Subject: DC combiner boxes for our solar plants

We build solar plants and need a wall-mounted DC combiner box that joins 16 strings into one protected output for an inverter. Each string gives 10 A at up to 1,000 V DC, so 160 A leaves the box. Neither pole is earthed. No string may feed current back into another. Overloads, and faults up to 8 kA, must be cut off automatically, and one person must be able to switch the output by hand. Surge protection is to take 15 kA (8/20 µs); a worn element must show on the spot and remotely, and pull out without tools. We want every string's current over RS-485; our data cable also brings 24 V.

Our crews carry 10 × 38 mm fuse links. Before a box goes live they fit the last three plus-side fuse positions and the monitor's supply fuses from our own stock of 18 mm DIN-rail holders (EN 60715), so leave those places wired and empty.

The boxes hang outdoors in shade, at −20 to +45 °C and IP65, and are visited once a year. Our frames have four M10 studs at 740 × 440 mm. With the door shut, everything must fit in 850 wide, 720 high and 330 deep from the frame. Two people lift a box, so 45 kg at most. The equipment inside must come out from the front while the box hangs. All cables enter from below: strings 6 mm thick, a 35 mm² earth with an M8 lug, and a 40 mm output cable with 70 mm² cores and M8 lugs. IEC 61439 applies.

We need 2,000 a year at 1,500 euros each. Fuse holders, switching and surge devices should be your own make, because we want twenty years of spares from one address.

We understand that you have moulding, machining, press, sheet-metal, welding and assembly shops, and the usual suppliers for castings, forgings, extrusions, springs, plating, electronics and catalogue parts.

**Design reasoning**

**What sixteen floating strings ask for**

1. **Load cases.** The box carries 160 A all day at 45 °C. I design the fault path for 10 kA with a 15 kA peak, and the output terminals for a 285 N cable pull.

2. **A fuse in each pole, and a diode.** Neither pole is earthed, so each string gets a 15 A link in plus and in minus. Fuses alone would let reverse current flow up to their rating, and the brief allows none. Each plus lead therefore passes a blocking diode. That costs about 16 × 10 A × 1 V = 160 W. With some 95 W from fuses, breaker and bars, I plan for 255 W.

**Getting 32 fuse positions onto the frame**

3. **Two rows, not one.** In one row, 32 × 18 mm of holders, a 54 mm arrester, a 140 mm breaker and a 78 mm monitor need 848 mm. Side margins and wall lugs add 142 mm, which breaks the 850 mm limit. Two rows of 16 bays take 288 mm each and fit a 700 mm body.

4. **A raised lower row.** The minus rail stands 30 mm off the mounting plate, so the plus cables run straight up beneath it. Thirteen plus holders and sixteen minus holders are fitted. The customer's three bays and a short rail for the monitor's fuses stay wired and empty.

5. **Folded steel, for the price.** A pressed glass-fibre cabinet needs two large moulds, paid for by only 2,000 boxes a year. Laser-cut, folded DC01 needs none. It is 1.5 mm thick: at 2 mm, about 1.5 m² of skin would gain 6 kg and take the upper mass estimate, 42 kg, past the 45 kg limit.

**Getting 160 W out of a sealed box**

6. **The diodes' heat goes through the back wall.** The body has about 1.4 m² of surface, which sheds roughly 7 W/K. All 255 W inside would heat the air by 36 K, to 81 °C. A fan loses because the box is visited once a year. Instead, eight twin modules sit on a 10 mm aluminium flange whose stem passes through plate and wall to an outside sink. The remaining 95 W warm the air by about 14 K, to 59 °C. The hotter flange adds to this; its share has still to be worked out.

7. **Sink size.** Twenty-six fins, 30 × 220 mm, give with their base about 0.41 m². At 8 W/m²K, 160 W raise it by some 49 K. Lugs hold the body 50 mm off the frame, which leaves 12 mm behind the fins. At 45 °C the fins reach 94 °C and can burn a hand, so a slotted steel guard covers them, 5 mm off their edges. It stands on the back wall, not on the hot sink. Its 9 mm slots lie over the gaps between the fins and keep out a 12 mm finger. It also slows the air, so the 49 K needs a heating test with the guard on, and the diodes' junction temperature must be worked out from it.

**Breaking 1,000 V DC**

8. **Four poles, two in series per polarity.** Fourteen plates split a pole's arc into 15 parts of about 25 V. Two poles would give 750 V, less than the array. Four give 1,500 V.

9. **Snap action and a free trip.** A sprung toggle throws the contacts as the handle passes centre, however slowly it moves. A latched cradle lets them open even if the handle is held. The release is rated 1.25 × 160 = 200 A. Bimetals handle overloads and magnets handle faults.

10. **Cable forces.** The terminal screws enter bushes moulded into the breaker's base, so a cable's pull doesn't load the thin pole conductors.

**Surges and measurement**

11. **Three surge cartridges in a Y.** Each holds a 510 V varistor, so every path has two in series, 1,020 V. An overheated varistor melts a solder joint at 138 °C. A spring then swings the link away, turns the window from green to red and presses a switch for the remote signal.

12. **Hall sensors, not shunts.** Sixteen shunts would put the electronics at string voltage. A slotted ferrite ring round an insulated lead gives μ₀ × 10 A / 1.8 mm = 7 mT without touching it.

**Bars, seal and service**

13. **Copper bars, 20 × 4 mm.** Clear of their bolt holes they run at 160 / 80 = 2 A/mm²; the pole bridges' 15 × 4 mm necks reach 2.7. At 15 kA peak the drop bar sees 2×10⁻⁷ × 15,000² × 302.5 / 48.5 = 281 N. That bends it with about 40 MPa, which half-hard copper, yielding at about 200 MPa, takes.

14. **Seal.** A raised lip round the opening meets an 8 mm foam bead in a 5.5 mm gap, a squeeze of 31%. Hinges and latches sit outside it.

15. **One removable plate.** It measures 630 × 478 mm and passes a 636 × 488 mm opening. Four long screws from the front free it from the sink, which stays on the wall.

**How the pieces are made**

- Enclosure, sink guard, plate and brackets: laser, brake, powder. Bends are open to the punch, and door corners are mitred.
- Fuse holders: at 58,000 a year they earn moulds. Two drafted polycarbonate halves open toward the parting and trap the contacts and cages.
- Fuse contacts: phosphor bronze from a progressive die, silver plated.
- Terminal cages: sintered, one design for holders, arrester and earth terminal.
- Breaker case, crossbar, trip bar and handle: pressed thermoset, which doesn't melt near an arc.
- Toggle plates: laser cut at this volume, with reamed or ground eyes; wearing ones are case-hardened.
- Spreader and sink: sawn extrusions with faced joints.
- Bars: laser-cut copper, tinned.

**Bought parts**

Mainly diode modules, varistors, fuse links, Hall sensors, converter, display, glands, breathers, hinges, latches, rails, braids and fasteners.

**Order of assembly**

1. Weld and coat the box; fit glands, breathers, latches and earth bar.
2. Build holders, sensors, terminals, monitor, arrester and breaker as units.
3. On the bench, fit rails, spreader, diodes and their barrier strip to the plate, snap on the devices, screw on the breaker, then bolt the bars and wire.
4. Screw the sink to the back wall and bolt the guard over it, set the plate on its studs, and join stem to sink from the front.
5. Land the earth leads, hang and bond the door, and test insulation, polarity and earth continuity.

**Check against the brief**

- 16 strings, 160 A: heating to be tested. The bars carry at most 2.7 A/mm² clear of their bolt holes.
- No feedback between strings: met in normal running and with one earth fault, by a diode for each string. Two earth faults at once can bypass a diode; the fuses then limit the current. The diodes' rating is not met: they block 1,600 V, and IEC 62548 asks for 2 × 1,000 V, so a higher-rated module must be found. Does your inverter report the first earth fault, so it can be mended in time?
- 10 × 38 links and empty wired places: met. The end stop beside the arrester must come off when the sixteenth plus bay is filled.
- Overload and 8 kA faults: to be tested. The 1,500 V is only a sum, and two earth faults at once can leave a single polarity's two poles, with 750 V, to break the circuit alone: not met. Each pole needs at least 24 plates (2 × 25 × 25 V = 1,250 V, a quarter above the array), in a deeper breaker to be worked out and tested.
- Hand switching: met in layout; the force, about 60 N, is to be tested.
- Surge 15 kA: to be tested; the varistors are rated 20 kA. Whether the parting link clears a 1,000 V DC arc isn't shown and needs its own test. Local and remote signals and tool-free pulling are provided.
- String currents over RS-485, 24 V supply: provided; accuracy to be tested.
- −20 to +45 °C and IP65: to be tested.
- Frame studs 740 × 440: met.
- Space: met, 772 × 641 × 294 mm over lugs, glands and door.
- 45 kg: not yet shown. I estimate 39 to 42 kg, with 0.9 kg for the sink guard and about 1 kg each for inner cover and the breaker's added depth; to be weighed.
- Equipment out from the front: met, but the two top nuts lie behind the lintel and need a jointed socket.
- Cables: met. Glands take 4–7, 7–13 and 34–45 mm; earth and output have M8 joints. The data cable has a 4–7 mm gland: is yours within that?
- IEC 61439: to be tested, with a known shortfall: the two anode pads of each bought diode module stand 7 mm apart, where I aim for 8 mm; a strip between them, or a module with wider spacing, must close this before release. The straight top bar passes only 3.5 mm from the upper anode pads, so a glass-epoxy strip, glued onto the modules, parts them. The shortest way round it is 3.7 + 1.5 + 3.1 = 8.3 mm.
- Own make: met for fuse holders, breaker and arrester; varistors and links are bought. Twenty years of spares aren't secured until supply or stock of varistors and diode modules is agreed.
- 1,500 euros: not costed. Folded sheet, the shared cage and bought modules serve it; the breaker's tooling at 2,000 a year weighs against it. Shop capacity for that number is to be worked out.

Other trade-offs: the door is the only guard over the bars, inputs stay live in daylight, and fuse carriers must never break load. With the door open, protection against touch is not met. A screwed inner cover must guard all live metal but free handle and surge cartridges; its flap over the fuse carriers must open only with the breaker off, and keep it off while open. That lock has still to be worked out. The monitor's supply leads have no fuse before their bay, so they are sleeved and clipped apart. Until the empty bays are filled their leads end in loose lugs, and the box must stay dead. A push-on PVC cap covers each of these seven lugs until then.

The model that follows lacks the further arc plates, with their deeper breaker, the inner cover and the changes at the diodes. These hold up its release.

design.py (build123d, millimetres) builds the pieces and their assembly, and ends with product, the parts list, where each made piece names the folder of its shop programs. Its other words: bodies: what moves as one, the first standing still; joins: how the copies of a body hold; joints: a tree, each at 0 in the pose drawn; stops: copies that meet at the end of a range; loops: pins that close a linkage; followers: pushed along until they touch; springs: their two ends; order: each copy with the way it comes from, and how far; show: about six seconds of the product at work; stands: false if it is held, hung or bolted down; mounted: what a wall, door or bench holds; slings: cloth or cord fast to two bodies; bends: pressed aside as the other moves; yearly: how many are made in a year; spec: the ratings, loads, sizes and flows of such a product; tools: tool points with their payload; harnesses: wires and cables with their ends, holds and runs, cut to length. Part 1 of 7:

FILE: design.py
import cmath
import math
from functools import cache

from build123d import *


# ---------------------------------------------------------------- enclosure
# x runs from the middle, y back from the body's front face, heights up from its underside.
BODY_W, BODY_H, BODY_D = 700, 585, 220
SHEET = 1.5  # every inside bend radius is one thickness
BEND = 2 * SHEET
SEAM = 0.2  # between two flanges of one blank
OPEN_W, OPEN_H = 636, 488
LIP_OUT, LIP_W, LIP_CORNER = 17, 11, 5
DOOR_H, DOOR_D, DOOR_RETURN, DOOR_GAP = 546, 20, 9, 4
DOOR_MID, DOOR_FACE = DOOR_H / 2, -DOOR_GAP - DOOR_D
DOOR_OPEN, DOOR_SWING = 107, 180
SILL = DOOR_MID - OPEN_H / 2
LINTEL = BODY_H - SILL - OPEN_H
GASKET_W, GASKET_H, GASKET_CORNER = 17, 8, 14
HOOD_H, HOOD_OVER = 30, 24
HOOD_D = HOOD_OVER + BODY_D + SHEET
LUG_T, LUG_W, LUG_OFF, LUG_FOOT, LUG_EAR, LUG_HOLE_AT = 3, 40, 50, 35, 46, 30
WALL_HOLE, WALL_HOLES_X, WALL_HOLES_Z = 11, 740, 440  # for M10, with room for a socket beside the box
CLEAR = {3: 3.4, 4: 4.5, 5: 5.5, 6: 6.6, 8: 9}  # clearance holes

FITTING_HEIGHTS = [DOOR_MID - 172, DOOR_MID + 172]  # hinges and latches
HINGE_L, HINGE_OFF, HINGE_LEAF, KNUCKLE_D, KNUCKLE_END, HINGE_PIN = 50, 8.5, 21, 9, 8, 4
HINGE_X, HINGE_Y = -BODY_W / 2 - HINGE_OFF, -DOOR_GAP / 2
HINGE_SCREW_OFF, HINGE_SCREW_PITCH = 12.5, 38
HINGE_SCREW_HEIGHTS = [h + s * HINGE_SCREW_PITCH / 2 for h in FITTING_HEIGHTS for s in (-1, 1)]

# Draw latch: x toward the door from the lever's pivot, z off the wall.
LATCH_Y, LATCH_W, LATCH_T, LATCH_PIVOT, LATCH_OPEN = 40, 27, 1.5, 8, 70
LEVER_L, LEVER_TOP, LEVER_WALL, LEVER_TIP_W = 48, 14, 2, 21
BAIL_BACK, BAIL_Z, BAIL_L, BAIL_W, BAIL_WIRE, BAIL_SWING = 12, 6, 75, 18, 3, 90
LATCH_SCREWS = [-2, -26]
KEEPER_Y = LATCH_Y + BAIL_BACK - BAIL_L  # where the bail lies when shut
KEEPER_L, KEEPER_W, KEEPER_HOOK_W, KEEPER_H = 17, 20, 11, 9.5
KEEPER_SCREWS = [(-8, -6.5), (-8, 6.5)]

# Glands to EN 62444: thread, its length, spanner, height, cable, locknut's spanner and height.
SMALL_GLAND = dict(d=16, thread=7, spanner=19, high=23, cable=7, nut=22, nut_h=5)
EARTH_GLAND = dict(d=20, thread=8, spanner=25, high=27, cable=13, nut=26, nut_h=6)  # for 35 mm2, half the output's section
LARGE_GLAND = dict(d=63, thread=25, spanner=72, high=54, cable=44, nut=75, nut_h=8)
GLAND_PLAY, GLAND_RING = 0.3, 1
UNDERSIDE = LARGE_GLAND["high"]  # the output gland is the lowest piece
GLAND_FIRST, GLAND_PITCH, STRINGS = -280, 27.5, 16
SMALL_GLANDS = [(GLAND_FIRST + k * GLAND_PITCH, BODY_D / 2 + s * 30) for s in (-1, 1) for k in range(STRINGS)]
SMALL_GLANDS += [(GLAND_FIRST - GLAND_PITCH, BODY_D / 2)]  # data
LARGE_GLAND_AT, EARTH_GLAND_AT = (197, BODY_D / 2), (-315, 178)
BREATHER_Y, BREATHER_HEIGHT, BREATHER_D, BREATHER_H, BREATHER_THREAD, BREATHER_REACH, BREATHER_SPANNER = 100, 530, 32, 20, 20, 9, 27

STUD_FLANGE = 1
DOOR_STUD = (-290, 66)  # x and height, door shut
WALL_STUD = (70, 65)  # y and height on the left wall
EARTH_BAR_HEIGHT, EARTH_BAR_W, EARTH_BAR_REACH, EARTH_BAR_LEVEL = 66, 38, 27.5, -13.5  # on the left wall
EARTH_STUD_Y, EARTH_STUD_PITCH, EARTH_WAY_OFF, EARTH_WAYS = 186, 18, 21.5, [-12, 0, 12]  # the lowest way takes the data cable's screen
SITE_STUD, SITE_STUD_D, SITE_STUD_L, SITE_TONGUE_W = (26, -84), 8, 20, 22  # for the site's earth: on the bar, toward the door and down

# ---------------------------------------------------------------- mounting plate
# Places on it are (x, height); levels count from its face toward the door.
PLATE_Y, PLATE_W, PLATE_H, PLATE_T, PLATE_MID = 198, 630, 478, 2, 291
PLATE_STUDS = [(sx * (PLATE_W / 2 - 10), PLATE_MID + sz * (PLATE_H / 2 - 10)) for sx in (-1, 1) for sz in (-1, 1)]
BACK_LEVEL = PLATE_Y - BODY_D + SHEET  # the back wall's inner face
SPACER_D, SPACER_BORE, SPACER_L = 14, 8, -BACK_LEVEL - PLATE_T
PLATE_EARTH = (-233, 234)
BOND_ROW, BOND_X = 325, -280  # the way of the earth lead
SURGE_STUD = (60, BOND_ROW)  # behind the plate
GROMMET_HOLE, GROMMET_BORE, GROMMET_D, GROMMET_LIP = 10, 7, 13.5, 1.5
GROMMETS = {
    "plus surge": (77, 466), "plus sense": (94, 466),
    "arrester plus": (78, 372), "arrester earth": (96, 372), "arrester minus": (114, 372),
    "alarm": (78, 222), "minus surge": (93, 222), "minus sense": (110, 222),
    "bay plus": (-276, 516), "bay minus": (-258, 516),
    "monitor": (-256, 234), "earth": (-229, 194),
}
TIE_MOUNT = (19, 19, 4.5)
TIES = {  # behind the plate
    "earth right": (-20, BOND_ROW), "earth left": (-160, BOND_ROW), "earth drop": (BOND_X, 230), "alarm right": (0, 220), "alarm left": (-160, 220),
}
BUS_LEAD_ROW = 353  # the two unfused leads pass well below the heat spreader
P_CLIP_BORE, P_CLIP_W, P_CLIP_T, P_CLIP_LINING, P_CLIP_REACH = 4.5, 12, 0.8, 1, 11  # a 4 mm clip, its lining squeezed by the lead
P_CLIP_R = P_CLIP_BORE / 2 + P_CLIP_LINING + P_CLIP_T
CLIP_STUDS = {  # behind the plate: x, height, the turn of the first clip, and the leads that it holds
    "riser": (143, 370, 180, ["minus"]),
    **{name: (x, BUS_LEAD_ROW, -90, ["plus", "minus"]) for name, x in (("right", 0), ("middle", -110), ("left", -220))},
    "bay": (-267, 430, 180, ["plus", "minus"]),
}
LABEL_T, ROW_LABEL, OUTPUT_LABEL, EARTH_LABEL_D = 0.2, (286, 16), (16, 32), 17
ROW_LABELS, OUTPUT_LABEL_HEIGHT, EARTH_LABEL_AT = [(-78, 237), (-79, 87)], 169, (-236, 68)

# Top-hat rail, EN 60715 35 x 7.5, and the foot that takes it.
RAIL_W, RAIL_H, RAIL_T, RAIL_TROUGH = 35, 7.5, 1, 27
RAIL_SLOT, RAIL_SLOT_PITCH = (13, 4.5), 20
FOOT_RECESS, FOOT_SLOT, FOOT_REACH, FOOT_BACK = 35.3, 1.3, 1.8, 4
BRACKET_H, BRACKET_W, BRACKET_T, BRACKET_TOP, BRACKET_FOOT = 30, 72, 2, 28, 23
BRACKET_SCREWS = [(28, -19), (28, 19)]
MINUS_ROW, PLUS_ROW, SENSOR_ROW, SPARE_ROW = 134, 292, 374, 450
ROWS_X = -97
PLUS_RAIL_L, MINUS_RAIL_L = 436, 346
SENSOR_RAIL_X, SENSOR_RAIL_L, SPARE_RAIL_X, SPARE_RAIL_L = -87, 320, -269, 70
BRACKETS = [ROWS_X - 156, ROWS_X + 156]
RAIL_SCREWS = [(ROWS_X + x, PLUS_ROW) for x in (-200, 0, 200)]
RAIL_SCREWS += [(SENSOR_RAIL_X + x, SENSOR_ROW) for x in (-120, 0, 120)]
RAIL_SCREWS += [(SPARE_RAIL_X + x, SPARE_ROW) for x in (-20, 20)]

# Fuse holder for 10 x 38 links: x across, y up
MODULE = 18
PLUS_FIRST, MINUS_FIRST = -218, -214
PLUS_FITTED = 13  # bays 14 to 16 are wired and empty
HOLDERS = PLUS_FITTED + STRINGS
HOLDER_W, HOLDER_H, HOLDER_FRONT, HOLDER_WALL, DRAFT = 17.9, 82, 63, 1.5, 0.5
SHOULDER, NOSE_H = 44, 45
HOLDER_ROOM = HOLDER_W / 2 - HOLDER_WALL  # to each side of the parting
RIB, ROOT = 1.2, 0.4  # inner walls, and the radius of inside corners
PLAY, TIGHT = 0.25, 0.04  # running fits and pressed seats in the mouldings
PEGS, PEG_D = [(-32, 8), (32, 8)], 2.4
FUSE_D, FUSE_L, FUSE_CAP, FUSE_Y, FUSE_Z = 10.3, 38, 10, -5, 35  # IEC 60269-6
CARRIER_Y, CARRIER_Z, CARRIER_HUB, CARRIER_PIN_L, CARRIER_SWING = -19.5, 51, 6, 4, 80  # open, the link is over 8 from both contacts
CARRIER_STOP, CARRIER_STOP_D, LINK_GUIDE = 7, 4, 41  # from the pivot
CARRIER_FRONT, CARRIER_WEB, CARRIER_HEEL, CARRIER_NECK, CREASE_Y, FACE_SLOPE = HOLDER_FRONT + 2, 1.2, -19, -9, 1, 7
FUSE_BODY, SLEEVE_FROM, SLEEVE_TO, SLEEVE_BORE, SLEEVE_FUNNEL = 9.5, -13.5, -0.5, 10.7, (0.4, 1.5)
LENS, LENS_Y, LAMP, LAMP_Z = (7.5, 2.4), 4, (4, 16, 4), HOLDER_FRONT - 3
CONTACT_T, CONTACT_W, CONTACT_Z, JAW_L, JAW_GRIP, JAW_OFF = 0.8, 5.6, 25, 6, 0.3, 15.5
JAW_LEAN, JAW_WRAP, JAW_FLARE = 3, 15, 25  # degrees
CONTACT_TAB, JAW_EAR, JAW_BEND = (11, 2.5), (2.2, 6), 2.5 * CONTACT_T
CAGE, CAGE_WALL, CAGE_OPEN, CAGE_SCREW = (10, 8, 14), 2, 4, 4
CLAMP_Y, CLAMP_SCREW_L, DRIVER_HOLE, MOUTH = 34, 12, 6.5, (6.4, 5.5)
WIRE_Z = CONTACT_Z - CAGE_OPEN / 2
GUARD_RIBS, GUARD_T, GUARD_SLOT, GUARD_FROM = [9.4, 13.2, 17], 1.35, 10.8, 42  # the link's cap passes, and no 12 mm finger: IP20 when open
CATCH_T, CATCH_REACH, CATCH_ROOT, CATCH_HEAD = 1.5, 1.3, 16, (4.5, 2)
CATCH_GRIP = 0.2  # the arm is drawn so far into the rail that it presses on

# Other devices on the rails.
STOP_W, STOP_H, STOP_D, STOP_SCREWS, SCREW_WELL = 9.5, 42, 30, [-16, -7], 4
PROBE, PROBE_AT = (5, 12, 3), (-220, 164)  # behind the first minus holder

# Data and earth terminals: x from the open side of a moulding, y up, z from the rail's face.
DATA_W, DATA_H, DATA_NOSE, DATA_SCREW_Y, DATA_WELL = 6.2, 42, 22, 7, 3.6
EARTH_W, EARTH_H, EARTH_NOSE, EARTH_SCREW_Y, EARTH_WELL = 12.6, 45, 26, 7.5, 6
TERMINAL_SHOULDER, TERMINAL_D, MARKER_GROOVE = 30, 40, (2, 0.5)
DATA_CAGE, DATA_CAGE_WALL, DATA_OPEN, DATA_SCREW, DATA_SCREW_L = (4.8, 5, 8.6), 1.1, 3, 2.5, 10
DATA_BAR_W, DATA_BAR_T, DATA_BAR_Z, SPRUNG_LEG = 2.2, 1, 22, (1.4, 11)
EARTH_FOOT_T, EARTH_POST, EARTH_PEGS, EARTH_PEG, EARTH_BRIDGE_T = 6, 6.4, [(-6.5, 13), (6.5, 13)], 2.5, 2
EARTH_BRIDGE_Z, EARTH_SCREW_L = 23, 10  # each cage shuts fully before it meets its screw's head
CLAW_WEB, CLAW_TOP, CLAW_REACH, CLAW_NUT, CLAW_NUT_Z = 10, 10, 2.5, (9.6, 6, 3), 3.5
DATA_X = (RIB - DATA_W) / 2  # the middle of its rooms
EARTH_TERMINAL_X = MINUS_FIRST - MODULE / 2 - EARTH_W / 2
DATA_TERMINALS = [EARTH_TERMINAL_X - EARTH_W / 2 - k * DATA_W for k in range(4)]

# Sensor module for four strings: x along the rail, y up, z from the rail's face.
SENSOR_L, SENSOR_H, SENSOR_BASE, SENSOR_NOSE, SENSOR_D = 4 * MODULE, 41, 14, 23, 40
SENSOR_EYES, SENSOR_EYE_D, SENSOR_PAD, SENSOR_PAD_X = [-27.5, -7.5, 7.5, 27.5], 7, (4, 8, 0.4), 29
SENSORS = [PLUS_FIRST + 1.5 * MODULE + k * SENSOR_L for k in range(4)]
SENSOR_BEAM, SENSOR_BARB, SENSOR_RIBS, SENSOR_PEG_Z = 44, 12, [-17.5, 17.5], 33
CORE, CORE_GAP, HALL, HALL_PITCH = (9.6, 13.6, 8), 1.8, (1.5, 4, 3), 1.27
SENSOR_BOARD, SENSOR_BOARD_Z = (68, 37, 1.6), 10.8
SHROUD, SHROUD_OUT, SHROUD_MOUTH, SOCKET_FOOT = (11.5, 20.3, 9), 5, (6.5, 17.8, 6.3), (21, 26)  # the bus runs on from module to module
SHROUD_Z = SENSOR_BOARD_Z - SHROUD[2] / 2

# Surge arrester, three varistors in a Y: x across, y up, z from the rail's face.
ARRESTER_X, ARRESTER_W, ARRESTER_H, ARRESTER_BAY, ARRESTER_FRONT, ARRESTER_SCREW_Y = 93, 3 * MODULE, 90, 22, 66, 33
ARRESTER_POLES, ARRESTER_FIN, CARTRIDGE_PULL = [-MODULE, 0, MODULE], (1.9, 12), 30
CARTRIDGE_KEYS, CARTRIDGE_KEY_H = {-1: 2, 1: 5}, 1.4  # the upper key is too wide for the lower way, so no cartridge goes in upside down
KNOCKOUT_D, ARRESTER_MOUTH, TEST_HOLE, TEST_HOLE_AT = 9, 7.6, 2, (4.5, 27)
ARRESTER_HOOKS, ARRESTER_HOOK_W, ARRESTER_BEAM, RELEASE_W, RELEASE_OUT, RELEASE_SLOT = [-7, 7], 6, 49, 7, 4, (4, 1.5)
STRAP_T, STRAP_Z, STRAP_RISE, STRAP_PEG_Y, STAR_PEG_Y, STRAP_PEG = 1.5, 9, 26, 20.3, 0.8, 2
CAGE_WELL, CAGE_WELL_TOP = (13.6, 12.2), 34
PEG_HOLE, STAKE_HEAD = 2.1, (3.2, 1.2)
BLADE, BLADE_Y, SOCKET_L, SOCKET_T, SOCKET_GRIP = (1, 8, 8), 15, 7, 0.5, 0.2
ALARM_BOARD, ALARM_BOARD_Y, ALARM_SWITCH_Z, ALARM_HEADER = (48, 40.5, 1.6), -29.6, 35, (12.5, 11.6, 8)
ALARM_PLUG, ALARM_NOSE, ALARM_PLUG_Z = (13, 8, 10), (11, 8, 6), 24

# Its cartridge
CARTRIDGE_W, CARTRIDGE_D, CARTRIDGE_WALL = MODULE - 0.2, ARRESTER_FRONT - ARRESTER_BAY, 1.2
FLAG, FLAG_Y, FLAG_Z, CHASSIS_TOP = (10.5, 4.5), 16.5, 40, 37.5
VARISTOR, VARISTOR_Z, VARISTOR_TAB, TAB_Z, FUSED_TAB_Y, PLAIN_TAB = (5.4, 34, 34), 19.5, 4, 33, 4, (14, 7.5)
BLADE_WELD, BLADE_PEG_Z, BRAID, BRAID_L, BRAID_LEAN = 6.5, 2.3, (0.8, 5), 28.5, 21
SOLDER_LINK_T, SOLDER_LINK_W, SOLDER_LINK_SPAN, LINK_PEG_Y = 0.8, 6, (-7, 4.5), -0.5
CREEPAGE_SLOT, CREEPAGE_SLOT_R, CREEPAGE_SLOTS = (12, 1.6), 26, [15, 23]  # with these, the open link has 10 of air and 14 of creepage to its tab
INDICATOR_X, INDICATOR_T, INDICATOR_PIVOT, INDICATOR_PIN, INDICATOR_TRIP, PIN_FORK_X = 2.9, 1.4, (6, 5), 3.2, 28, 6.4
FINGER_D, FINGER_NOTCH, HEEL_Y, INDICATOR_OVERRUN = 3, 24, -3, 4
TRIP_SPRING, TRIP_SPRING_Z, SPIGOT_L, LINK_PEG = (0.7, 5.6, 12), 19, 5, 1.5  # the spring's wire, outside and fitted length
SWITCH, SWITCH_BUTTON, SWITCH_H, SWITCH_SPAN, SWITCH_LEGS, SWITCH_X = (6, 6, 3.5), 3.5, 4.3, 9, 4.5, INDICATOR_X - 0.5  # in the base, under the lever's heel

# String monitor: x, y from the case's middle, z from the rail's face.
MONITOR_W, MONITOR_H, MONITOR_BACK, MONITOR_FRONT, MONITOR_T, MONITOR_RISE = 78, 87, 4, 55, 1, 5
MONITOR_X = PLUS_FIRST - MODULE / 2 - MONITOR_W / 2
MONITOR_FLOOR = MONITOR_BACK + MONITOR_T
EAR, EAR_X, TAB_W, TAB_SCREW_Z = (10, 12), 31.5, 14, 13
CLIP, CLIP_SCREWS = (40, 48), [-12, 12]
BOARD, BOARD_HOLE, STANDOFF_L = (74, 84, 1.6), 3.2, 35
STANDOFFS = [(x, y) for x in (-32, 32) for y in (-25, 25)]
BOARD_Z = MONITOR_FLOOR + STANDOFF_L
BOARD_TOP = BOARD_Z + BOARD[2]
HEADROOM = MONITOR_FRONT - MONITOR_T - BOARD_TOP
SUPPLY, SUPPLY_Y = (48, 40, 20), 10
DISPLAY, DISPLAY_AT = (47, 26), (7.5, 5.5)
DISPLAY_LEG, DISPLAY_LEG_X = (2.5, 20.5, 7), 24
KEYS, KEY_D = [(x, -19) for x in (-15, 0, 15)], 4
HEADER, HEADER_AT = (9, 20), (-28, 2.5)
BUS_TERMINAL, BUS_TERMINALS, BUS_SCREWS, BUS_SCREW_Z = (20, 11, 16), [(-24, 36.5), (24, 36.5)], [(-5, -0.5), (5, -0.5)], 9
BUS_WIRE_Z, BUS_ROOM, BUS_NOTCH, LINER, LINER_SLOT = 4, 2, 6, (72, 27, 0.25), (17, 6.5)  # these keep the bus 8 from the earthed case
SIGNAL_WAYS, SIGNAL_PITCH, SIGNAL_Y, SIGNAL_D, SIGNAL_WIRE_Z = 14, 5.08, -37, 10, 4.5
SIGNAL_PINS = [(k - (SIGNAL_WAYS - 1) / 2) * SIGNAL_PITCH for k in range(SIGNAL_WAYS)]

END_STOPS = [  # x, row, level of the rail's back
    (MONITOR_X - MONITOR_W / 2 - STOP_W / 2, PLUS_ROW, 0),
    (ARRESTER_X - 1.5 * MODULE - STOP_W / 2, PLUS_ROW, 0),  # gives way to the sixteenth holder
    (DATA_TERMINALS[-1] - DATA_W - STOP_W / 2, MINUS_ROW, BRACKET_H),
    (MINUS_FIRST + (STRINGS - 0.5) * MODULE + STOP_W / 2, MINUS_ROW, BRACKET_H),
    (SPARE_RAIL_X + 28, SPARE_ROW, 0),
]

# Twin diodes in the 20 mm module, and their cooling.
DIODE_ROW, DIODE_FIRST, DIODE_PITCH = 462, -204, 36
DIODES = [DIODE_FIRST + k * DIODE_PITCH for k in range(STRINGS // 2)]
DIODE_W, DIODE_L, DIODE_H, DIODE_FOOT, DIODE_HOLE, DIODE_FIXINGS = 20, 93, 30, 6, 6.3, [-40, 40]
CATHODE, ANODES, ANODE_WAYS = 26, [-14, 6], [-140, 125]
DIODE_RIB, GATE_WELL, GATE_WELL_Y, DIODE_SLIT = (1.5, 1), (7, 8, 6), -28, 1.5
DIODE_BARRIER, DIODE_BARRIER_Y = (DIODES[-1] - DIODES[0] + 26, 12, 1.5), 15.1  # between the upper anodes and the top bar: 8.3 round it
SPREADER_X, SPREADER_L, SPREADER_W, SPREADER_T = -81, 298, 102, 10
SPREADER_SCREWS = [(sx * (SPREADER_L / 2 - 5.5), sy * (SPREADER_W / 2 - 6)) for sx in (-1, 1) for sy in (-1, 1)]
STEM_W, WINDOW = 60, (SPREADER_L + 4, 64)  # through plate and back wall
SINK_GASKET, SINK_GASKET_T, SINK_GAP, SINK_SPACER_D, FACING_STOCK = (326, 118), 3, 2, 8, 0.5
SINK_LEVEL = BACK_LEVEL - SHEET - SINK_GAP
SINK_H, SINK_BASE, FINS, FIN_T, FIN_H, FIN_PITCH = 220, 6, 26, 3, 30, 13
SINK_SCREWS = [(k * FIN_PITCH, y) for k in range(-12, 13, 6) for y in (-50, 50)]  # into the back wall
STEM_SCREWS = [(x - SPREADER_X + DIODE_PITCH / 2, 7) for x in DIODES[::2]]  # from the front, so that the panel comes out of a hung box
SINK_BOSS, SINK_THREAD, SINK_PILOT = (12, 20), 13, 16
SINK_GUARD, SINK_GUARD_FOOT = (342, 232, 41.5), (17, 20)  # 5 off the fins; its rim clears the rain hood's back
SINK_GUARD_SLOTS = [(62, 9), (30, 9)]  # behind the fins, and at their two ends
SINK_GUARD_STUDS = [(s * (SINK_GUARD[0] / 2 + 9), y) for s in (-1, 1) for y in (-25, 65)]  # on the back wall, y downward
MODULE_SCREWS = [(x - SPREADER_X, y) for x in DIODES for y in DIODE_FIXINGS]

# Four-pole breaker, 250 A frame.
BREAKER_X, BREAKER_ROW, BREAKER_W, BREAKER_H, BREAKER_D, POLE_PITCH = 193, 321.5, 140, 165, 86, 35
POLES = [(k - 1.5) * POLE_PITCH for k in range(4)]
POLE_WALLS = [-POLE_PITCH, 0, POLE_PITCH]
PAD_Y, PAD_LEVEL, PORT_D, PORT_CAP_D, PORT_CAP_T = 70.5, 24, 17, 17.5, 3
PADS = [(x, s * PAD_Y) for s in (-1, 1) for x in POLES]
WELL, WELL_Y, BREAKER_SEAT, BREAKER_JOINT, COVER_SEAT = (9.5, 18), 65.5, 35, 62, 66
BREAKER_SCREWS = [(sx * POLE_PITCH, sy * (WELL_Y - 4)) for sx in (-1, 1) for sy in (-1, 1)]
CORNER_SCREW, SHROUD_KEY, SHROUD_KEY_AT = (66.5, 54), 3, (66.5, 78.5)
CASE_SCREWS = [(sx * CORNER_SCREW[0], sy * (CORNER_SCREW[1] if sx else WELL_Y - 4)) for sx in (-1, 0, 1) for sy in (-1, 1)]
FASCIA_H, FASCIA_LEVEL, BAND_H, BAND_LEVEL, FASCIA_SEAM = 100, 90, 62, 92, 38
LABEL_SEAT, LABEL_SEAT_OFF = (28, 50, 0.3), 30
HANDLE_X, HANDLE_PIVOT, HANDLE_L, HANDLE_W, HANDLE_T, HANDLE_DRUM = POLES[1], (-4.5, 32), 77.5, 14, 10, 57.3
HANDLE_OFF, HANDLE_TRIPPED, HANDLE_ON, GRIP_LEAN = 3, -4, -16.5, 2  # degrees: of the yoke, and of the grip on it
HANDLE_DRAFT, HANDLE_FLAG_T, HANDLE_FLAG_ARC, HANDLE_FLAGS, HANDLE_WINDOW = 1, 1.2, 23, [GRIP_LEAN - 17, GRIP_LEAN + 17], 35
SKIRT_W, SKIRT_T, SKIRT_ARC, SKIRT_ROOM = 28.6, 2.3, 60, 41  # over 14 of creepage from the window to the live mechanism
TRIP_BUTTON_AT, TRIP_BUTTON = (-41, -36), 5.5
BARRIERS = [*[(x, -1) for x in POLE_WALLS], (0, 1)]
BARRIER_T, BARRIER_BEAD, BARRIER_TIGHT, BARRIER_Y, BARRIER_FROM, BARRIER_TO = 2.5, 4, 0.4, 79, 10, 72
LOWER_BARRIER_L, UPPER_BARRIER_L = 106, 66
BRIDGE_COVER, BRIDGE_COVER_LEVEL = (66, 32, 7), 20

# Its poles. Points are (y, z)
CHAMBER, CHAMBER_FLOOR, CHAMBER_ROOF, THROAT_W, SHELF_Y, BRIDGE_SLOT = (30, 98), 7, 87.5, 22, 54.5, 16
LEAD_W, LEAD_T, LEAD_DROP, LEAD_SCREW_Y, LOAD_END = 16, 3, 49, 57.5, 18.5
LINE_FLOOR, LINE_DROP, LINE_BEND, LINE_SHELF_Y, LINE_SCREW_Y, LINE_EAR = 10, 56, 2.4, 61, 28, (8, 3)
LOOP_W, LOOP_FROM, LOOP_TO, LOOP_SLOT, LOOP_LINE = 28.5, 27.5, 48, 3, [(7, 35.5), (7, 41.5), (2.5, 47)]
SHELF, LEAD_TOP, LINE_TOP = PAD_LEVEL - LEAD_T, CHAMBER_FLOOR + LEAD_T, LINE_FLOOR + LEAD_T
TAPPING_PILOT, TAPPING_HOLE = 2.3, 3.2  # for ST2.9
UNDER_INSERT = 4  # of moulding between a pad's bush and the back
WALL_CORES, WALL_CORE_W, WALL_CORE_DEEP = [(0, 65, 20), (POLE_PITCH, 71, 8), (65.5, 58, 4)], 4, 14  # from the back, beside the bushes: x, y and length
TIP_Y, FIXED_TIP, MOVING_TIP = 36, (10, 10, 2), (6, 8, 2)
CROSSBAR, CROSSBAR_D, HOOD_W, TOWER, TOWER_EDGE = (-10, 23), 10, 14.4, 11.6, 2
ARM_PIVOT, ARM_T, ARM_H, ARM_HORN, ARM_STOP, TRIPPED_OPEN, HOOD_LIP, WIPE_ROOM = 13, 6, 10, 13, 37, 26, 6, 2.5
CONTACT_SPRING, CONTACT_SPRING_Y = (1.1, 6, 11), 11
SHUNT_LAYER, SHUNT_GAP, SHUNT_LAP, SHUNT_FOOT, SHUNT_WAVE, ARM_PAD = 0.75, 0.15, 12, -43, [(-22, 17), (-11, 10)], 6.2
# 14 plates lie between runner and horn: 4 poles x 15 part arcs x 25 V give 1,500 V against the array's 1,000
ARC_PLATES, ARC_T, ARC_PITCH, ARC_FIRST, ARC_W, ARC_TAB, ARC_TAB_L = 14, 1, 2.5, 16.5, 23, 8, 2.7
ARC_FROM, ARC_TAB_Y, ARC_NOTCH, ARC_TO, ARC_TAIL_W = 32, 40, 43, 51, 19
ARC_LEVELS = [ARC_FIRST + k * ARC_PITCH for k in range(ARC_PLATES)]
FIBRE_T, CHUTE_TOP, RISER_SHIELD = 1, 53, (21, 16)
ARC_WALL_Y, ARC_WALL_T, ARM_SLOT = 25.8, 2.6, 9

# Its trip-free toggle, astride the second pole
AXLE, ARM_PIN_L = 4, 14  # ISO 2338
LINK_T, LINK_W, LINK_WAIST, LINK_GAP, EYE_PLAY, ALLOY_BEND = 1.5, 9, 6, 0.2, 0.05, 2.25
EYE, TENON, RIVET_PLAY, PEENED = 5, 3, 0.1, 0.7  # a riveted end fills a countersink so deep
JOURNAL, KNEE_BARREL, KNEE_GROOVE, PIN_CHAMFER = EYE - EYE_PLAY, 6.5, 3, 0.2
E_CLIP, CLIP_GROOVE = (3.2, 7, 0.6), 0.65  # DIN 6799: groove, outside, thickness
AXLE_SEAT = 3.97  # a 5/32 inch reamer, for a pressed pin
CRADLE_X, UPPER_X, YOKE_X, FRAME_X = (HOOD_W / 2 + LINK_GAP + k * (LINK_T + LINK_GAP) for k in range(4))  # the inner faces of the plates
CLIP_X, KNEE_SHOULDER = CRADLE_X + LINK_T + EYE_PLAY, CRADLE_X - LINK_GAP / 2
CRADLE_PIVOT, TOGGLE_PIVOT, UPPER_LINK, LOWER_LINK = (19, 64), (-2, 62), 19.5, 20.7  # 3.1 of wipe at the tips; play and twist take 1.3
TOGGLE_OFF, TOGGLE_ON, CRADLE_TRIP, CRADLE_TAIL, CRADLE_WEB, HORN = -26.5, 6, 12, (1.5, 11), (57, 65), (4, 2)
YOKE_L, YOKE_WEB, YOKE_NECK, YOKE_FORK, RESET_PIN = 49.5, 26, 19, (12, 2.5), (-14, 43.5)
MAIN_SPRING, HOOK_HOLE, HOOK_PITCH = (2.8, 14), 6, 9
FRAME_SPAN, FRAME_TOE, FRAME_SEAT, FRAME_SCREWS, FRAME_SCREW_WELL = (-4.5, 24), 20, 8.5, [(x, y) for x in (-7.5, 7.5) for y in (1, 15)], (7, 6.3)
FRAME_PEG, FRAME_PEG_AT = 3, (0, 8)
CREEPAGE_RIB, CREEPAGE_RIB_Y = (2.8, 9), 23.3
BACK_SHEET, BACK_SHEET_Y = (50, 54, 1), 10

# Its thermal and magnetic release
TRIP_BAR, TRIP_BAR_D, TRIP_TURN, TRIP_LUG, PADDLE_T = (TRIP_BUTTON_AT[1], 58), 7.8, 7, (5, 8, 3), 6
SEAR_T, SEAR_EDGE, SEAR_BRIDGE, SEAR_BEVEL, SEAR_BITE, TOE_W, TOE_L = 1.5, 11, 3, (1.3, 30), 1, 10, 6
SEAR_FACE = SEAR_BITE / 2  # from the bar's axis, so that the toe's load passes through it
TOE_LAND, GRINDING_STOCK = 2.5, 0.1
SETTING_Z, SETTING_SCREW_L, KEY_WAY, PADDLE_L = -13, 6, 3.4, 22
SEAR_W, SEAR_SCREWS, ARMATURE_SCREWS = 25, [(-9, 9), (9, 9)], [(0, SETTING_Z + s * 5.5) for s in (1, -1)]
TRIP_SCREWS = [*[(pole + x, z) for pole in POLES for x, z in ARMATURE_SCREWS], *[(HANDLE_X + x, z) for x, z in SEAR_SCREWS]]
TRIP_SCREW_PILOT, TRIP_SCREW_HOLE = 1.9, 2.4  # for ST2.2
ARMATURE_T, ARMATURE_L, ARMATURE_STEM, WING, WING_GAP = 2, 39, 8, (4.5, 10), 0.8
MAGNET, MAGNET_T, BIMETAL, BIMETAL_GAP = (25, 11, 25), 3, (LEAD_W, 1, 36), 0.1
MAGNET_Y = TRIP_BAR[0] + ARMATURE_T + WING[0] + MAGNET[1] / 2
RESET_SPRING, RESET_PEG, BUTTON_GUIDE, BUTTON_STROKE = (0.5, 4, 10.5), 2.6, 76, 0.95

# Bars of tinned copper, 20 x 4; each level is that of the bar's back.
BAR_W, BAR_T, SLEEVE_T = 20, 4, 0.4
TOP_BAR_ROW, TOP_BAR_LEVEL = DIODE_ROW + CATHODE, SPREADER_T + DIODE_H
LOW_BAR_ROW = MINUS_ROW + HOLDER_H / 2 + 0.5 + BAR_W / 2
COMB_LEVEL, TOOTH = BRACKET_H + RAIL_H + CONTACT_Z - BAR_T, (5, 11.5)
DROP_X, DROP_LEVEL = 294, TOP_BAR_LEVEL - BAR_T
MINUS_X, PLUS_X = BREAKER_X + POLES[0], BREAKER_X + POLES[3]
OUTPUTS, OUTPUT_ROW, OUTPUT_LEVEL = [BREAKER_X + x for x in POLES[1:3]], 190, 52
TAIL_ROW = BREAKER_ROW - PAD_Y
RAMP_FROM, RAMP_TO, STEP_AT = 18, 46, 28  # below the breaker's bolt
PLUS_TAPS, MINUS_TAPS = [69, 88], [89, 109]
POST_X, POST_D, POST_RIM, POST_WAIST, POST_BOSS = 215, 38, 7, 26, 15
INSERT_SPANNER, INSERT_L, INSERT_THREAD = {6: 10, 8: 13}, 14, 12  # closed bushes in the post and under the breaker's pads
TOP_SLEEVE, DROP_SLEEVE = (104, 276), (201, 467)

PLATE_NUTS = {
    4: [*RAIL_SCREWS, *[(b + x, MINUS_ROW + y) for b in BRACKETS for x, y in BRACKET_SCREWS],
        *[(SPREADER_X + x, DIODE_ROW + y) for x, y in SPREADER_SCREWS], *[(BREAKER_X + x, BREAKER_ROW + y) for x, y in BREAKER_SCREWS]],
    5: [PLATE_EARTH],
}

# Crimped lugs for 6 and for 2.5 mm2, and their soft boots.
LARGE_LUG, SMALL_LUG = dict(wide=5.2, barrel=5.4), dict(wide=2.8, barrel=4.2)
DATA_FERRULE, EARTH_FERRULE = dict(side=1.2, pin=10, collar=3, length=17), dict(side=3.2, pin=12, collar=7, length=20)  # DIN 46228-4, 0.5 and 6 mm2
CRIMP_T, CRIMP_BLADE, CRIMP_REACH, CRIMP_BARREL, BOOT_L, BOOT_WALL = 1, 10.5, 10, 7, 17, 0.8
FREE_LUGS = [  # at the empty bay of the monitor's fuses: plus and minus from the bus, plus and minus to the monitor
    ((-289, 529, 48), (0.4, -0.4, -0.8)), ((-283, 491, 31), (0.4, 0.9, 0)), ((-268, 434, 47), (-0.2, -1, 0)), ((-260, 441, 47), (0.1, -1, 0)),
]

# Fasteners: head diameter or spanner size, and height.
PAN = {2: (4, 1.6), 2.2: (4.2, 1.8), 2.9: (5.6, 2.4), 3: (5.6, 2.4), 4: (8, 3.1), 5: (9.5, 3.7), 6: (12, 4.6)}
BUTTON = {3: (5.7, 1.65), 4: (7.6, 2.2)}
CAP = {2.5: (4.5, 2.5), 3: (5.5, 3), 8: (13, 8)}
HEX = {6: (10, 4), 8: (13, 5.3)}
NUT = {3: (5.5, 2.4), 8: (13, 6.8)}
FLANGE_NUT = {5: (8, 11.8), 6: (10, 14.2)}  # spanner size, flange
WASHER = {5: (5.3, 10, 1), 6: (6.4, 12, 1.6), 8: (8.4, 16, 1.6)}  # bore, outside, thickness
SPRING_WASHER = {3: (3.1, 6.2, 0.8), 4: (4.1, 7.6, 0.9), 5: (5.1, 9.2, 1.2), 6: (6.1, 11.8, 1.6), 8: (8.1, 14.8, 2)}
COUNTERSINK = 11.2  # for M5, ISO 10642
CLINCH, CLINCH_SHANK = {3: (4.2, 6.3, 1.5), 4: (5.4, 7.9, 2), 5: (6.4, 8.7, 2)}, 0.9  # hole in the sheet, body, height
BLIND_NUT_H, BLIND_NUT_THREAD, LOCK_NUT_H = 9.8, 6, 4
PITCH = {2: 0.4, 3: 0.5, 4: 0.7, 5: 0.8, 6: 1, 8: 1.25, 16: 1.5, 20: 1.5, 63: 1.5}

ON = (Align.CENTER, Align.CENTER, Align.MIN)
UNDER = (Align.CENTER, Align.CENTER, Align.MAX)
RIGHT_OF = (Align.MIN, Align.CENTER, Align.CENTER)
LEFT, RIGHT, FRONT, BACK, DOWN, UP = (-1, 0, 0), (1, 0, 0), (0, -1, 0), (0, 1, 0), (0, 0, -1), (0, 0, 1)


# ================================================================ shared shapes
def bent(points, t, plane=Plane.XY, radius=None):
    """The section of a sheet of thickness t that is bent along a middle line."""
    with BuildSketch(plane) as section:
        with BuildLine():
            FilletPolyline(*points, radius=radius or 1.5 * t)
        trace(line_width=t)
    return section.sketch


def flipped(points):
    """The mirror image of a line of points."""
    return [(-x, y) for x, y in reversed(points)]


def both_sides(points):
    """A line of points on the right, carried on by its mirror image."""
    return [*points, *flipped(points)]


def span(x0, x1, y0, y1):
    """The corners of a rectangle between two pairs of limits."""
    (x0, x1), (y0, y1) = sorted((x0, x1)), sorted((y0, y1))
    return [(x0, y0), (x1, y0), (x1, y1), (x0, y1)]


def turned(point, angle, about=(0, 0)):
    """A point (y, z), given from a pivot, after a turn about that pivot."""
    place = complex(*about) + complex(*point) * cmath.rect(1, math.radians(angle))
    return place.real, place.imag


def hexagon(spanner, z, high):
    """A hexagon with turned corners, from z upward."""
    flat, corner = spanner / 2, 0.58 * spanner
    edge = min(0.05 * spanner, high / 4)
    with BuildPart() as part:
        with BuildSketch(Plane.XZ):
            Polygon((0, z), (0.98 * flat, z), (corner, z + edge), (corner, z + high - edge), (0.98 * flat, z + high), (0, z + high), align=None)
        revolve(axis=Axis.Z)
        with BuildSketch(Plane.XY.offset(z)):
            RegularPolygon(flat, 6, major_radius=False)
        extrude(amount=high, mode=Mode.INTERSECT)
    return part.part


def ring(bore, outside, high):
    with BuildPart() as part:
        Cylinder(outside / 2, high, align=ON)
        Hole(bore / 2)
    return part.part


def slab(wide, high, thick, corner=0):
    with BuildPart() as part:
        Box(wide, high, thick, align=ON)
        if corner:
            fillet(part.edges().filter_by(Axis.Z), corner)
    return part.part


# ================================================================ fasteners
def make_pan_screw(d, length):
    head, high = PAN[d]
    with BuildPart() as screw:
        Cylinder(head / 2, high, align=ON)
        chamfer(screw.edges().sort_by(Axis.Z)[-1], 0.5 * high)
        Cylinder(d / 2, length, align=UNDER)
        with BuildSketch(Plane.XY.offset(high)):
            Rectangle(0.52 * head, 0.13 * head)
            Rectangle(0.13 * head, 0.52 * head)
        extrude(amount=-0.6 * high, mode=Mode.SUBTRACT)
    return screw.part


def make_button_screw(d, length):
    head, high = BUTTON[d]
    with BuildPart() as screw:
        Cylinder(head / 2, high, align=ON)
        fillet(screw.edges().sort_by(Axis.Z)[-1], 0.85 * high)
        Cylinder(d / 2, length, align=UNDER)
        with BuildSketch(Plane.XY.offset(high)):
            RegularPolygon(0.31 * d, 6, major_radius=False)
        extrude(amount=-0.6 * high, mode=Mode.SUBTRACT)
    return screw.part


def make_cap_screw(d, length):
    head, high = CAP[d]
    with BuildPart() as screw:
        Cylinder(head / 2, high, align=ON)
        Cylinder(d / 2, length, align=UNDER)
        with BuildSketch(Plane.XY.offset(high)):
            RegularPolygon(0.38 * d, 6, major_radius=False)
        extrude(amount=-0.55 * high, mode=Mode.SUBTRACT)
    return screw.part


def make_countersunk_screw(d, length):
    with BuildPart() as screw:
        Cone(d / 2, 1.12 * d, 0.62 * d, align=UNDER)
        Cylinder(d / 2, length, align=UNDER)
        with BuildSketch():
            RegularPolygon(0.3 * d, 6, major_radius=False)
        extrude(amount=-0.44 * d, mode=Mode.SUBTRACT)
    return screw.part


def make_bolt(d, length):
    spanner, high = HEX[d]
    with BuildPart() as bolt:
        add(hexagon(spanner, 0, high))
        Cylinder(d / 2, length, align=UNDER)
    return bolt.part


def make_nut(d, spanner, high):
    with BuildPart() as nut:
        add(hexagon(spanner, 0, high))
        Hole(d / 2)
    return nut.part


def make_flange_nut(d):
    spanner, flange = FLANGE_NUT[d]
    with BuildPart() as nut:
        Cylinder(flange / 2, 1.1, align=ON)
        add(hexagon(spanner, 0, d))
        Hole(d / 2)
    return nut.part


def make_lock_nut(d):
    spanner, high = NUT[d]
    with BuildPart() as nut:
        Cylinder(0.47 * spanner, LOCK_NUT_H, align=ON)
        chamfer(nut.edges().sort_by(Axis.Z)[-1], 0.4)
        add(hexagon(spanner, 0, high))
        Hole(d / 2)
    return nut.part


def make_clinch_nut(d):
    shank, body, high = CLINCH[d]
    with BuildPart() as nut:
        Cylinder(body / 2, high, align=ON)
        Cylinder(shank / 2, CLINCH_SHANK, align=UNDER)
        Hole(d / 2)
    return nut.part


def make_clinch_stud(d, length):
    with BuildPart() as stud:
        Cylinder(d / 2, length, align=ON)  # its ribbed head lies flush in the sheet
        chamfer(stud.edges().sort_by(Axis.Z)[-1], 0.6)
    return stud.part


def make_blind_nut(d):
    """A clinch nut with a closed end: no water follows its screw into the box."""
    with BuildPart() as nut:
        Cylinder(CLINCH[d][0] / 2 - 0.1, BLIND_NUT_H, align=ON)
        Cylinder(d / 2, BLIND_NUT_H - 1, align=ON, mode=Mode.SUBTRACT)
        add(make_clinch_nut(d))
    return nut.part


def make_e_clip():
    groove, outside, thick = E_CLIP
    with BuildPart() as clip:
        with BuildSketch():
            Circle(outside / 2)
            Circle(groove / 2, mode=Mode.SUBTRACT)
            Rectangle(outside, 0.85 * groove, align=(Align.MIN, Align.CENTER), mode=Mode.SUBTRACT)
        extrude(amount=thick)
    return clip.part


def make_weld_stud(d, length):
    with BuildPart() as stud:
        Cylinder(d / 2 + 0.75, STUD_FLANGE, align=ON)
        chamfer(stud.edges().group_by(Axis.Z)[-1], 0.25 * STUD_FLANGE)
        Cylinder(d / 2 - 0.33 * PITCH[d], 2 * STUD_FLANGE, align=ON)  # the rolled thread runs out in this neck
        with Locations((0, 0, length)):
            Cylinder(d / 2, length - 2 * STUD_FLANGE, align=UNDER)
        chamfer(stud.edges().group_by(Axis.Z)[-1], 0.6 * PITCH[d])
    return stud.part


# ================================================================ enclosure
def lip_line(margin):
    """Middle line of a wall's front flange and gutter lip: (inward from the wall's outside, y)."""
    half = SHEET / 2
    return [(half, half), (margin - half, half), (margin - half, half - LIP_OUT), (margin - LIP_W, half - LIP_OUT)]


def mitre_zone(margin):
    """The share of the front frame that belongs to the floor or the header, whose outside is at z = 0."""
    neck, rim = OPEN_W / 2 + BEND, OPEN_W / 2 + LIP_W
    throat = [(neck, margin - BEND), (neck, margin)]
    with BuildPart() as zone:
        with BuildSketch(Plane.XZ):
            Polygon(*both_sides([(BODY_W / 2, 0), (BODY_W / 2, BEND), (BODY_W / 2 - BEND, BEND), *throat]), align=None)
        extrude(amount=-BEND)
        with BuildSketch(Plane.XZ):
            Polygon(*both_sides([(rim, 0), (rim, margin - LIP_W), *throat]), align=None)
        extrude(amount=LIP_OUT)
    return zone.part


def lip_corners(margin):
    """What is taken off to round the lip's four corners."""
    with BuildPart() as corners:
        with BuildSketch(Plane.XZ.offset(LIP_OUT)):
            with Locations((0, margin + OPEN_H / 2)):
                Rectangle(BODY_W, BODY_H)
                RectangleRounded(OPEN_W + 2 * LIP_W, OPEN_H + 2 * LIP_W, LIP_CORNER, mode=Mode.SUBTRACT)
        extrude(amount=-SHEET)
    return corners.part


def make_body_shell():
    side = [(BODY_W / 2 - inward, y) for inward, y in reversed(lip_line((BODY_W - OPEN_W) / 2))]
    with BuildPart() as shell:
        extrude(bent(both_sides([*side, ((BODY_W - SHEET) / 2, BODY_D - SHEET / 2)]), SHEET), BODY_H - SHEET, dir=UP)
        add(mitre_zone(SILL), mode=Mode.SUBTRACT)
        add(Pos(0, 0, BODY_H) * Rot(0, 180, 0) * mitre_zone(LINTEL), mode=Mode.SUBTRACT)
        add(lip_corners(SILL), mode=Mode.SUBTRACT)
        with BuildSketch(Plane.YZ):  # breathers
            with Locations((BREATHER_Y, BREATHER_HEIGHT)):
                Circle((BREATHER_THREAD + GLAND_PLAY) / 2)
        extrude(amount=BODY_W, both=True, mode=Mode.SUBTRACT)
        with BuildSketch(Plane.YZ):  # hinges
            with Locations(*[(HINGE_Y + HINGE_SCREW_OFF, h) for h in HINGE_SCREW_HEIGHTS]):
                Circle(CLINCH[5][0] / 2)
        extrude(amount=-BODY_W, mode=Mode.SUBTRACT)
        with BuildSketch(Plane.YZ):  # latches
            with Locations(*[(LATCH_Y - x, h) for x in LATCH_SCREWS for h in FITTING_HEIGHTS]):
                Circle(CLINCH[4][0] / 2)
        extrude(amount=BODY_W, mode=Mode.SUBTRACT)
        with BuildSketch(Plane.XZ.offset(-BODY_D)):  # window for the heat spreader, and the sink's nuts
            with Locations((SPREADER_X, DIODE_ROW)):
                RectangleRounded(*WINDOW, 2)
                with Locations(*SINK_SCREWS):
                    Circle(CLINCH[4][0] / 2)
        extrude(amount=SHEET, mode=Mode.SUBTRACT)
    return shell.part


def end_panel(margin, deep):
    """A panel between the side walls, with its mitred share of the front frame."""
    line = [(deep, SHEET / 2), *[(y, inward) for inward, y in lip_line(margin)]]
    with BuildPart() as panel:
        extrude(bent(line, SHEET, Plane.YZ), BODY_W / 2 - BEND, both=True)
        add(mitre_zone(margin), mode=Mode.INTERSECT)
        add(lip_corners(margin), mode=Mode.SUBTRACT)
        with BuildSketch() as web:
            Polygon(*span(SHEET - BODY_W / 2, BODY_W / 2 - SHEET, BEND, deep), align=None)
            fillet(web.vertices().group_by(Axis.Y)[-1], SHEET)
        extrude(amount=SHEET)
    return panel.part


def make_floor_panel():
    with BuildPart() as floor:
        add(end_panel(SILL, BODY_D - SHEET))
        with BuildSketch():  # gland holes M16, M20 and M63, EN 62444
            for gland, places in ((SMALL_GLAND, SMALL_GLANDS), (EARTH_GLAND, [EARTH_GLAND_AT]), (LARGE_GLAND, [LARGE_GLAND_AT])):
                with Locations(*places):
                    Circle((gland["d"] + GLAND_PLAY) / 2)
        extrude(amount=SHEET, mode=Mode.SUBTRACT)
    return floor.part


def make_header_panel():
    return end_panel(LINTEL, 20)


def tray_wall(length, reach, deep, turned_in, overlaps):
    """One wall of a tray, along x at y = reach, with a mitred return if turned_in."""
    half, middle = length / 2 - BEND - SEAM, reach - SHEET / 2
    top = [(middle, deep - SHEET / 2), (reach - turned_in, deep - SHEET / 2)] if turned_in else [(middle, deep)]
    flat = length / 2 if overlaps else length / 2 - SHEET - SEAM
    with BuildPart() as wall:
        extrude(bent([(reach - 2 * BEND, SHEET / 2), (middle, SHEET / 2), *top], SHEET, Plane.YZ), half, both=True)
        with BuildSketch(Plane.XZ.offset(-reach)):  # the flat runs on into the corners
            Polygon(*span(-flat, flat, BEND, deep - BEND if turned_in else deep), align=None)
        extrude(amount=SHEET)
        if turned_in:
            with BuildSketch(Plane.XY.offset(deep)):
                Polygon((half, reach - BEND), (half - turned_in + BEND, reach - turned_in), (half, reach - turned_in), align=None)
                mirror(about=Plane.YZ)
            extrude(amount=SHEET, dir=DOWN, mode=Mode.SUBTRACT)
    return wall.part

def tray(wide, high, deep, returns):
    """A folded tray with welded corners, its outside on z = 0. returns: at +y, -x, -y and +x."""
    with BuildPart() as part:
        Box(wide - 2 * BEND - 2 * SEAM, high - 2 * BEND - 2 * SEAM, SHEET, align=ON)
        for k, turned_in in enumerate(returns):
            length, across = (high, wide) if k % 2 else (wide, high)
            add(tray_wall(length, across / 2, deep, turned_in, overlaps=k % 2 == 0), rotation=(0, 0, 90 * k))
    return part.part


def make_rain_hood():
    return tray(BODY_W + 2 * SHEET, HOOD_D, HOOD_H, [HOOD_OVER, 0, 0, 0])


def make_door():
    with BuildPart() as door:
        add(tray(BODY_W, DOOR_H, DOOR_D, [DOOR_RETURN] * 4))
        with GridLocations(BODY_W, DOOR_H, 2, 2):  # reliefs outside the gasket let the punch pass the side returns
            Box(2 * (DOOR_RETURN + 1), 2 * (BEND + SEAM), BEND, align=ON, mode=Mode.SUBTRACT)
        with BuildSketch(Plane.YZ):  # hinges
            with Locations(*[(h - DOOR_MID, HINGE_Y - HINGE_SCREW_OFF - DOOR_FACE) for h in HINGE_SCREW_HEIGHTS]):
                Circle(CLEAR[5] / 2)
        extrude(amount=-BODY_W, mode=Mode.SUBTRACT)
        with BuildSketch(Plane.YZ):  # keepers
            with Locations(*[(h - DOOR_MID + y, KEEPER_Y - x - DOOR_FACE) for h in FITTING_HEIGHTS for x, y in KEEPER_SCREWS]):
                Circle(CLEAR[3] / 2)
        extrude(amount=BODY_W, mode=Mode.SUBTRACT)
    return door.part


def make_door_gasket():
    wide, high = OPEN_W + LIP_W, OPEN_H + LIP_W  # along the middle of the lip
    with BuildPart() as gasket:
        with BuildSketch():
            RectangleRounded(wide + GASKET_W, high + GASKET_W, GASKET_CORNER + GASKET_W / 2)
        extrude(amount=GASKET_H, taper=3)
        with BuildSketch():
            RectangleRounded(wide - GASKET_W, high - GASKET_W, GASKET_CORNER - GASKET_W / 2)
        extrude(amount=GASKET_H, taper=-3, mode=Mode.SUBTRACT)
        fillet(gasket.edges().group_by(Axis.Z)[-1], 0.75 * GASKET_H)
    return gasket.part


def make_wall_lug():
    line = [(-LUG_FOOT, LUG_T / 2), (0, LUG_T / 2), (0, LUG_OFF - LUG_T / 2), (LUG_EAR, LUG_OFF - LUG_T / 2)]
    with BuildPart() as lug:
        extrude(bent(line, LUG_T, Plane.XZ), LUG_W / 2, both=True)
        with Locations((LUG_HOLE_AT, 0, LUG_OFF)):
            Hole(WALL_HOLE / 2)
        fillet(lug.edges().filter_by(Axis.Z).group_by(Axis.X)[-1], 8)
    return lug.part


def hinge_leaf(way, knuckles):
    """A leaf toward way * y, its seat at x = HINGE_OFF. The two backs meet at the end of the door's swing."""
    root = KNUCKLE_D / 2 + 0.5
    with BuildPart() as leaf:
        with BuildSketch(Plane.YZ):
            with Locations((way * (root + HINGE_LEAF) / 2, 0)):
                Rectangle(HINGE_LEAF - root, HINGE_L)
        extrude(amount=HINGE_OFF)
        fillet(leaf.edges().filter_by(Axis.X).group_by(Axis.Y)[-1 if way > 0 else 0], 3)
        for low, high in knuckles:
            with BuildSketch(Plane.XY.offset(low)):
                Circle(KNUCKLE_D / 2)
                Polygon(*[(0, 0), (KNUCKLE_D / 2, 0), (HINGE_OFF, way * root), (0, way * root)][::way], align=None)
            extrude(amount=high - low)
        Hole(HINGE_PIN / 2 + (0.05 if way < 0 else 0))
        with Locations(*[Location((0, way * HINGE_SCREW_OFF, s * HINGE_SCREW_PITCH / 2), (0, -90, 0)) for s in (-1, 1)]):
            CounterSinkHole(CLEAR[5] / 2, 5.6, counter_sink_angle=90)
    return leaf.part


def make_hinge_body_leaf():
    inner = HINGE_L / 2 - KNUCKLE_END
    return hinge_leaf(1, [(-HINGE_L / 2, -inner), (inner, HINGE_L / 2)])


def make_hinge_door_leaf():
    end = HINGE_L / 2 - KNUCKLE_END - 0.1
    return hinge_leaf(-1, [(-end, -0.3), (0.3, end)])


def make_hinge_pin():
    with BuildPart() as pin:
        Cylinder(HINGE_PIN / 2, HINGE_L)
    return pin.part


def make_latch_base():
    inside = LATCH_W / 2 - LEVER_WALL - 0.2
    with BuildPart() as base:
        with BuildSketch(Plane.XZ.offset(inside)):  # an ear
            with Locations((0, LATCH_PIVOT)):
                Circle(4)
            Polygon(*span(-4, 4, 0, LATCH_PIVOT), align=None)
        extrude(amount=-LATCH_T)
        with BuildSketch(Plane.XZ.offset(inside)):  # its rivet
            with Locations((0, LATCH_PIVOT)):
                Circle(1.5)
        extrude(amount=LATCH_W / 2 - inside)
        mirror(about=Plane.XZ)
        with BuildSketch() as foot:
            Polygon(*span(-33, 9, -LATCH_W / 2, LATCH_W / 2), align=None)
            fillet(foot.vertices(), 2)
            with Locations(*[(x, 0) for x in LATCH_SCREWS]):
                Circle(CLEAR[4] / 2, mode=Mode.SUBTRACT)
        extrude(amount=LATCH_T)
    return base.part
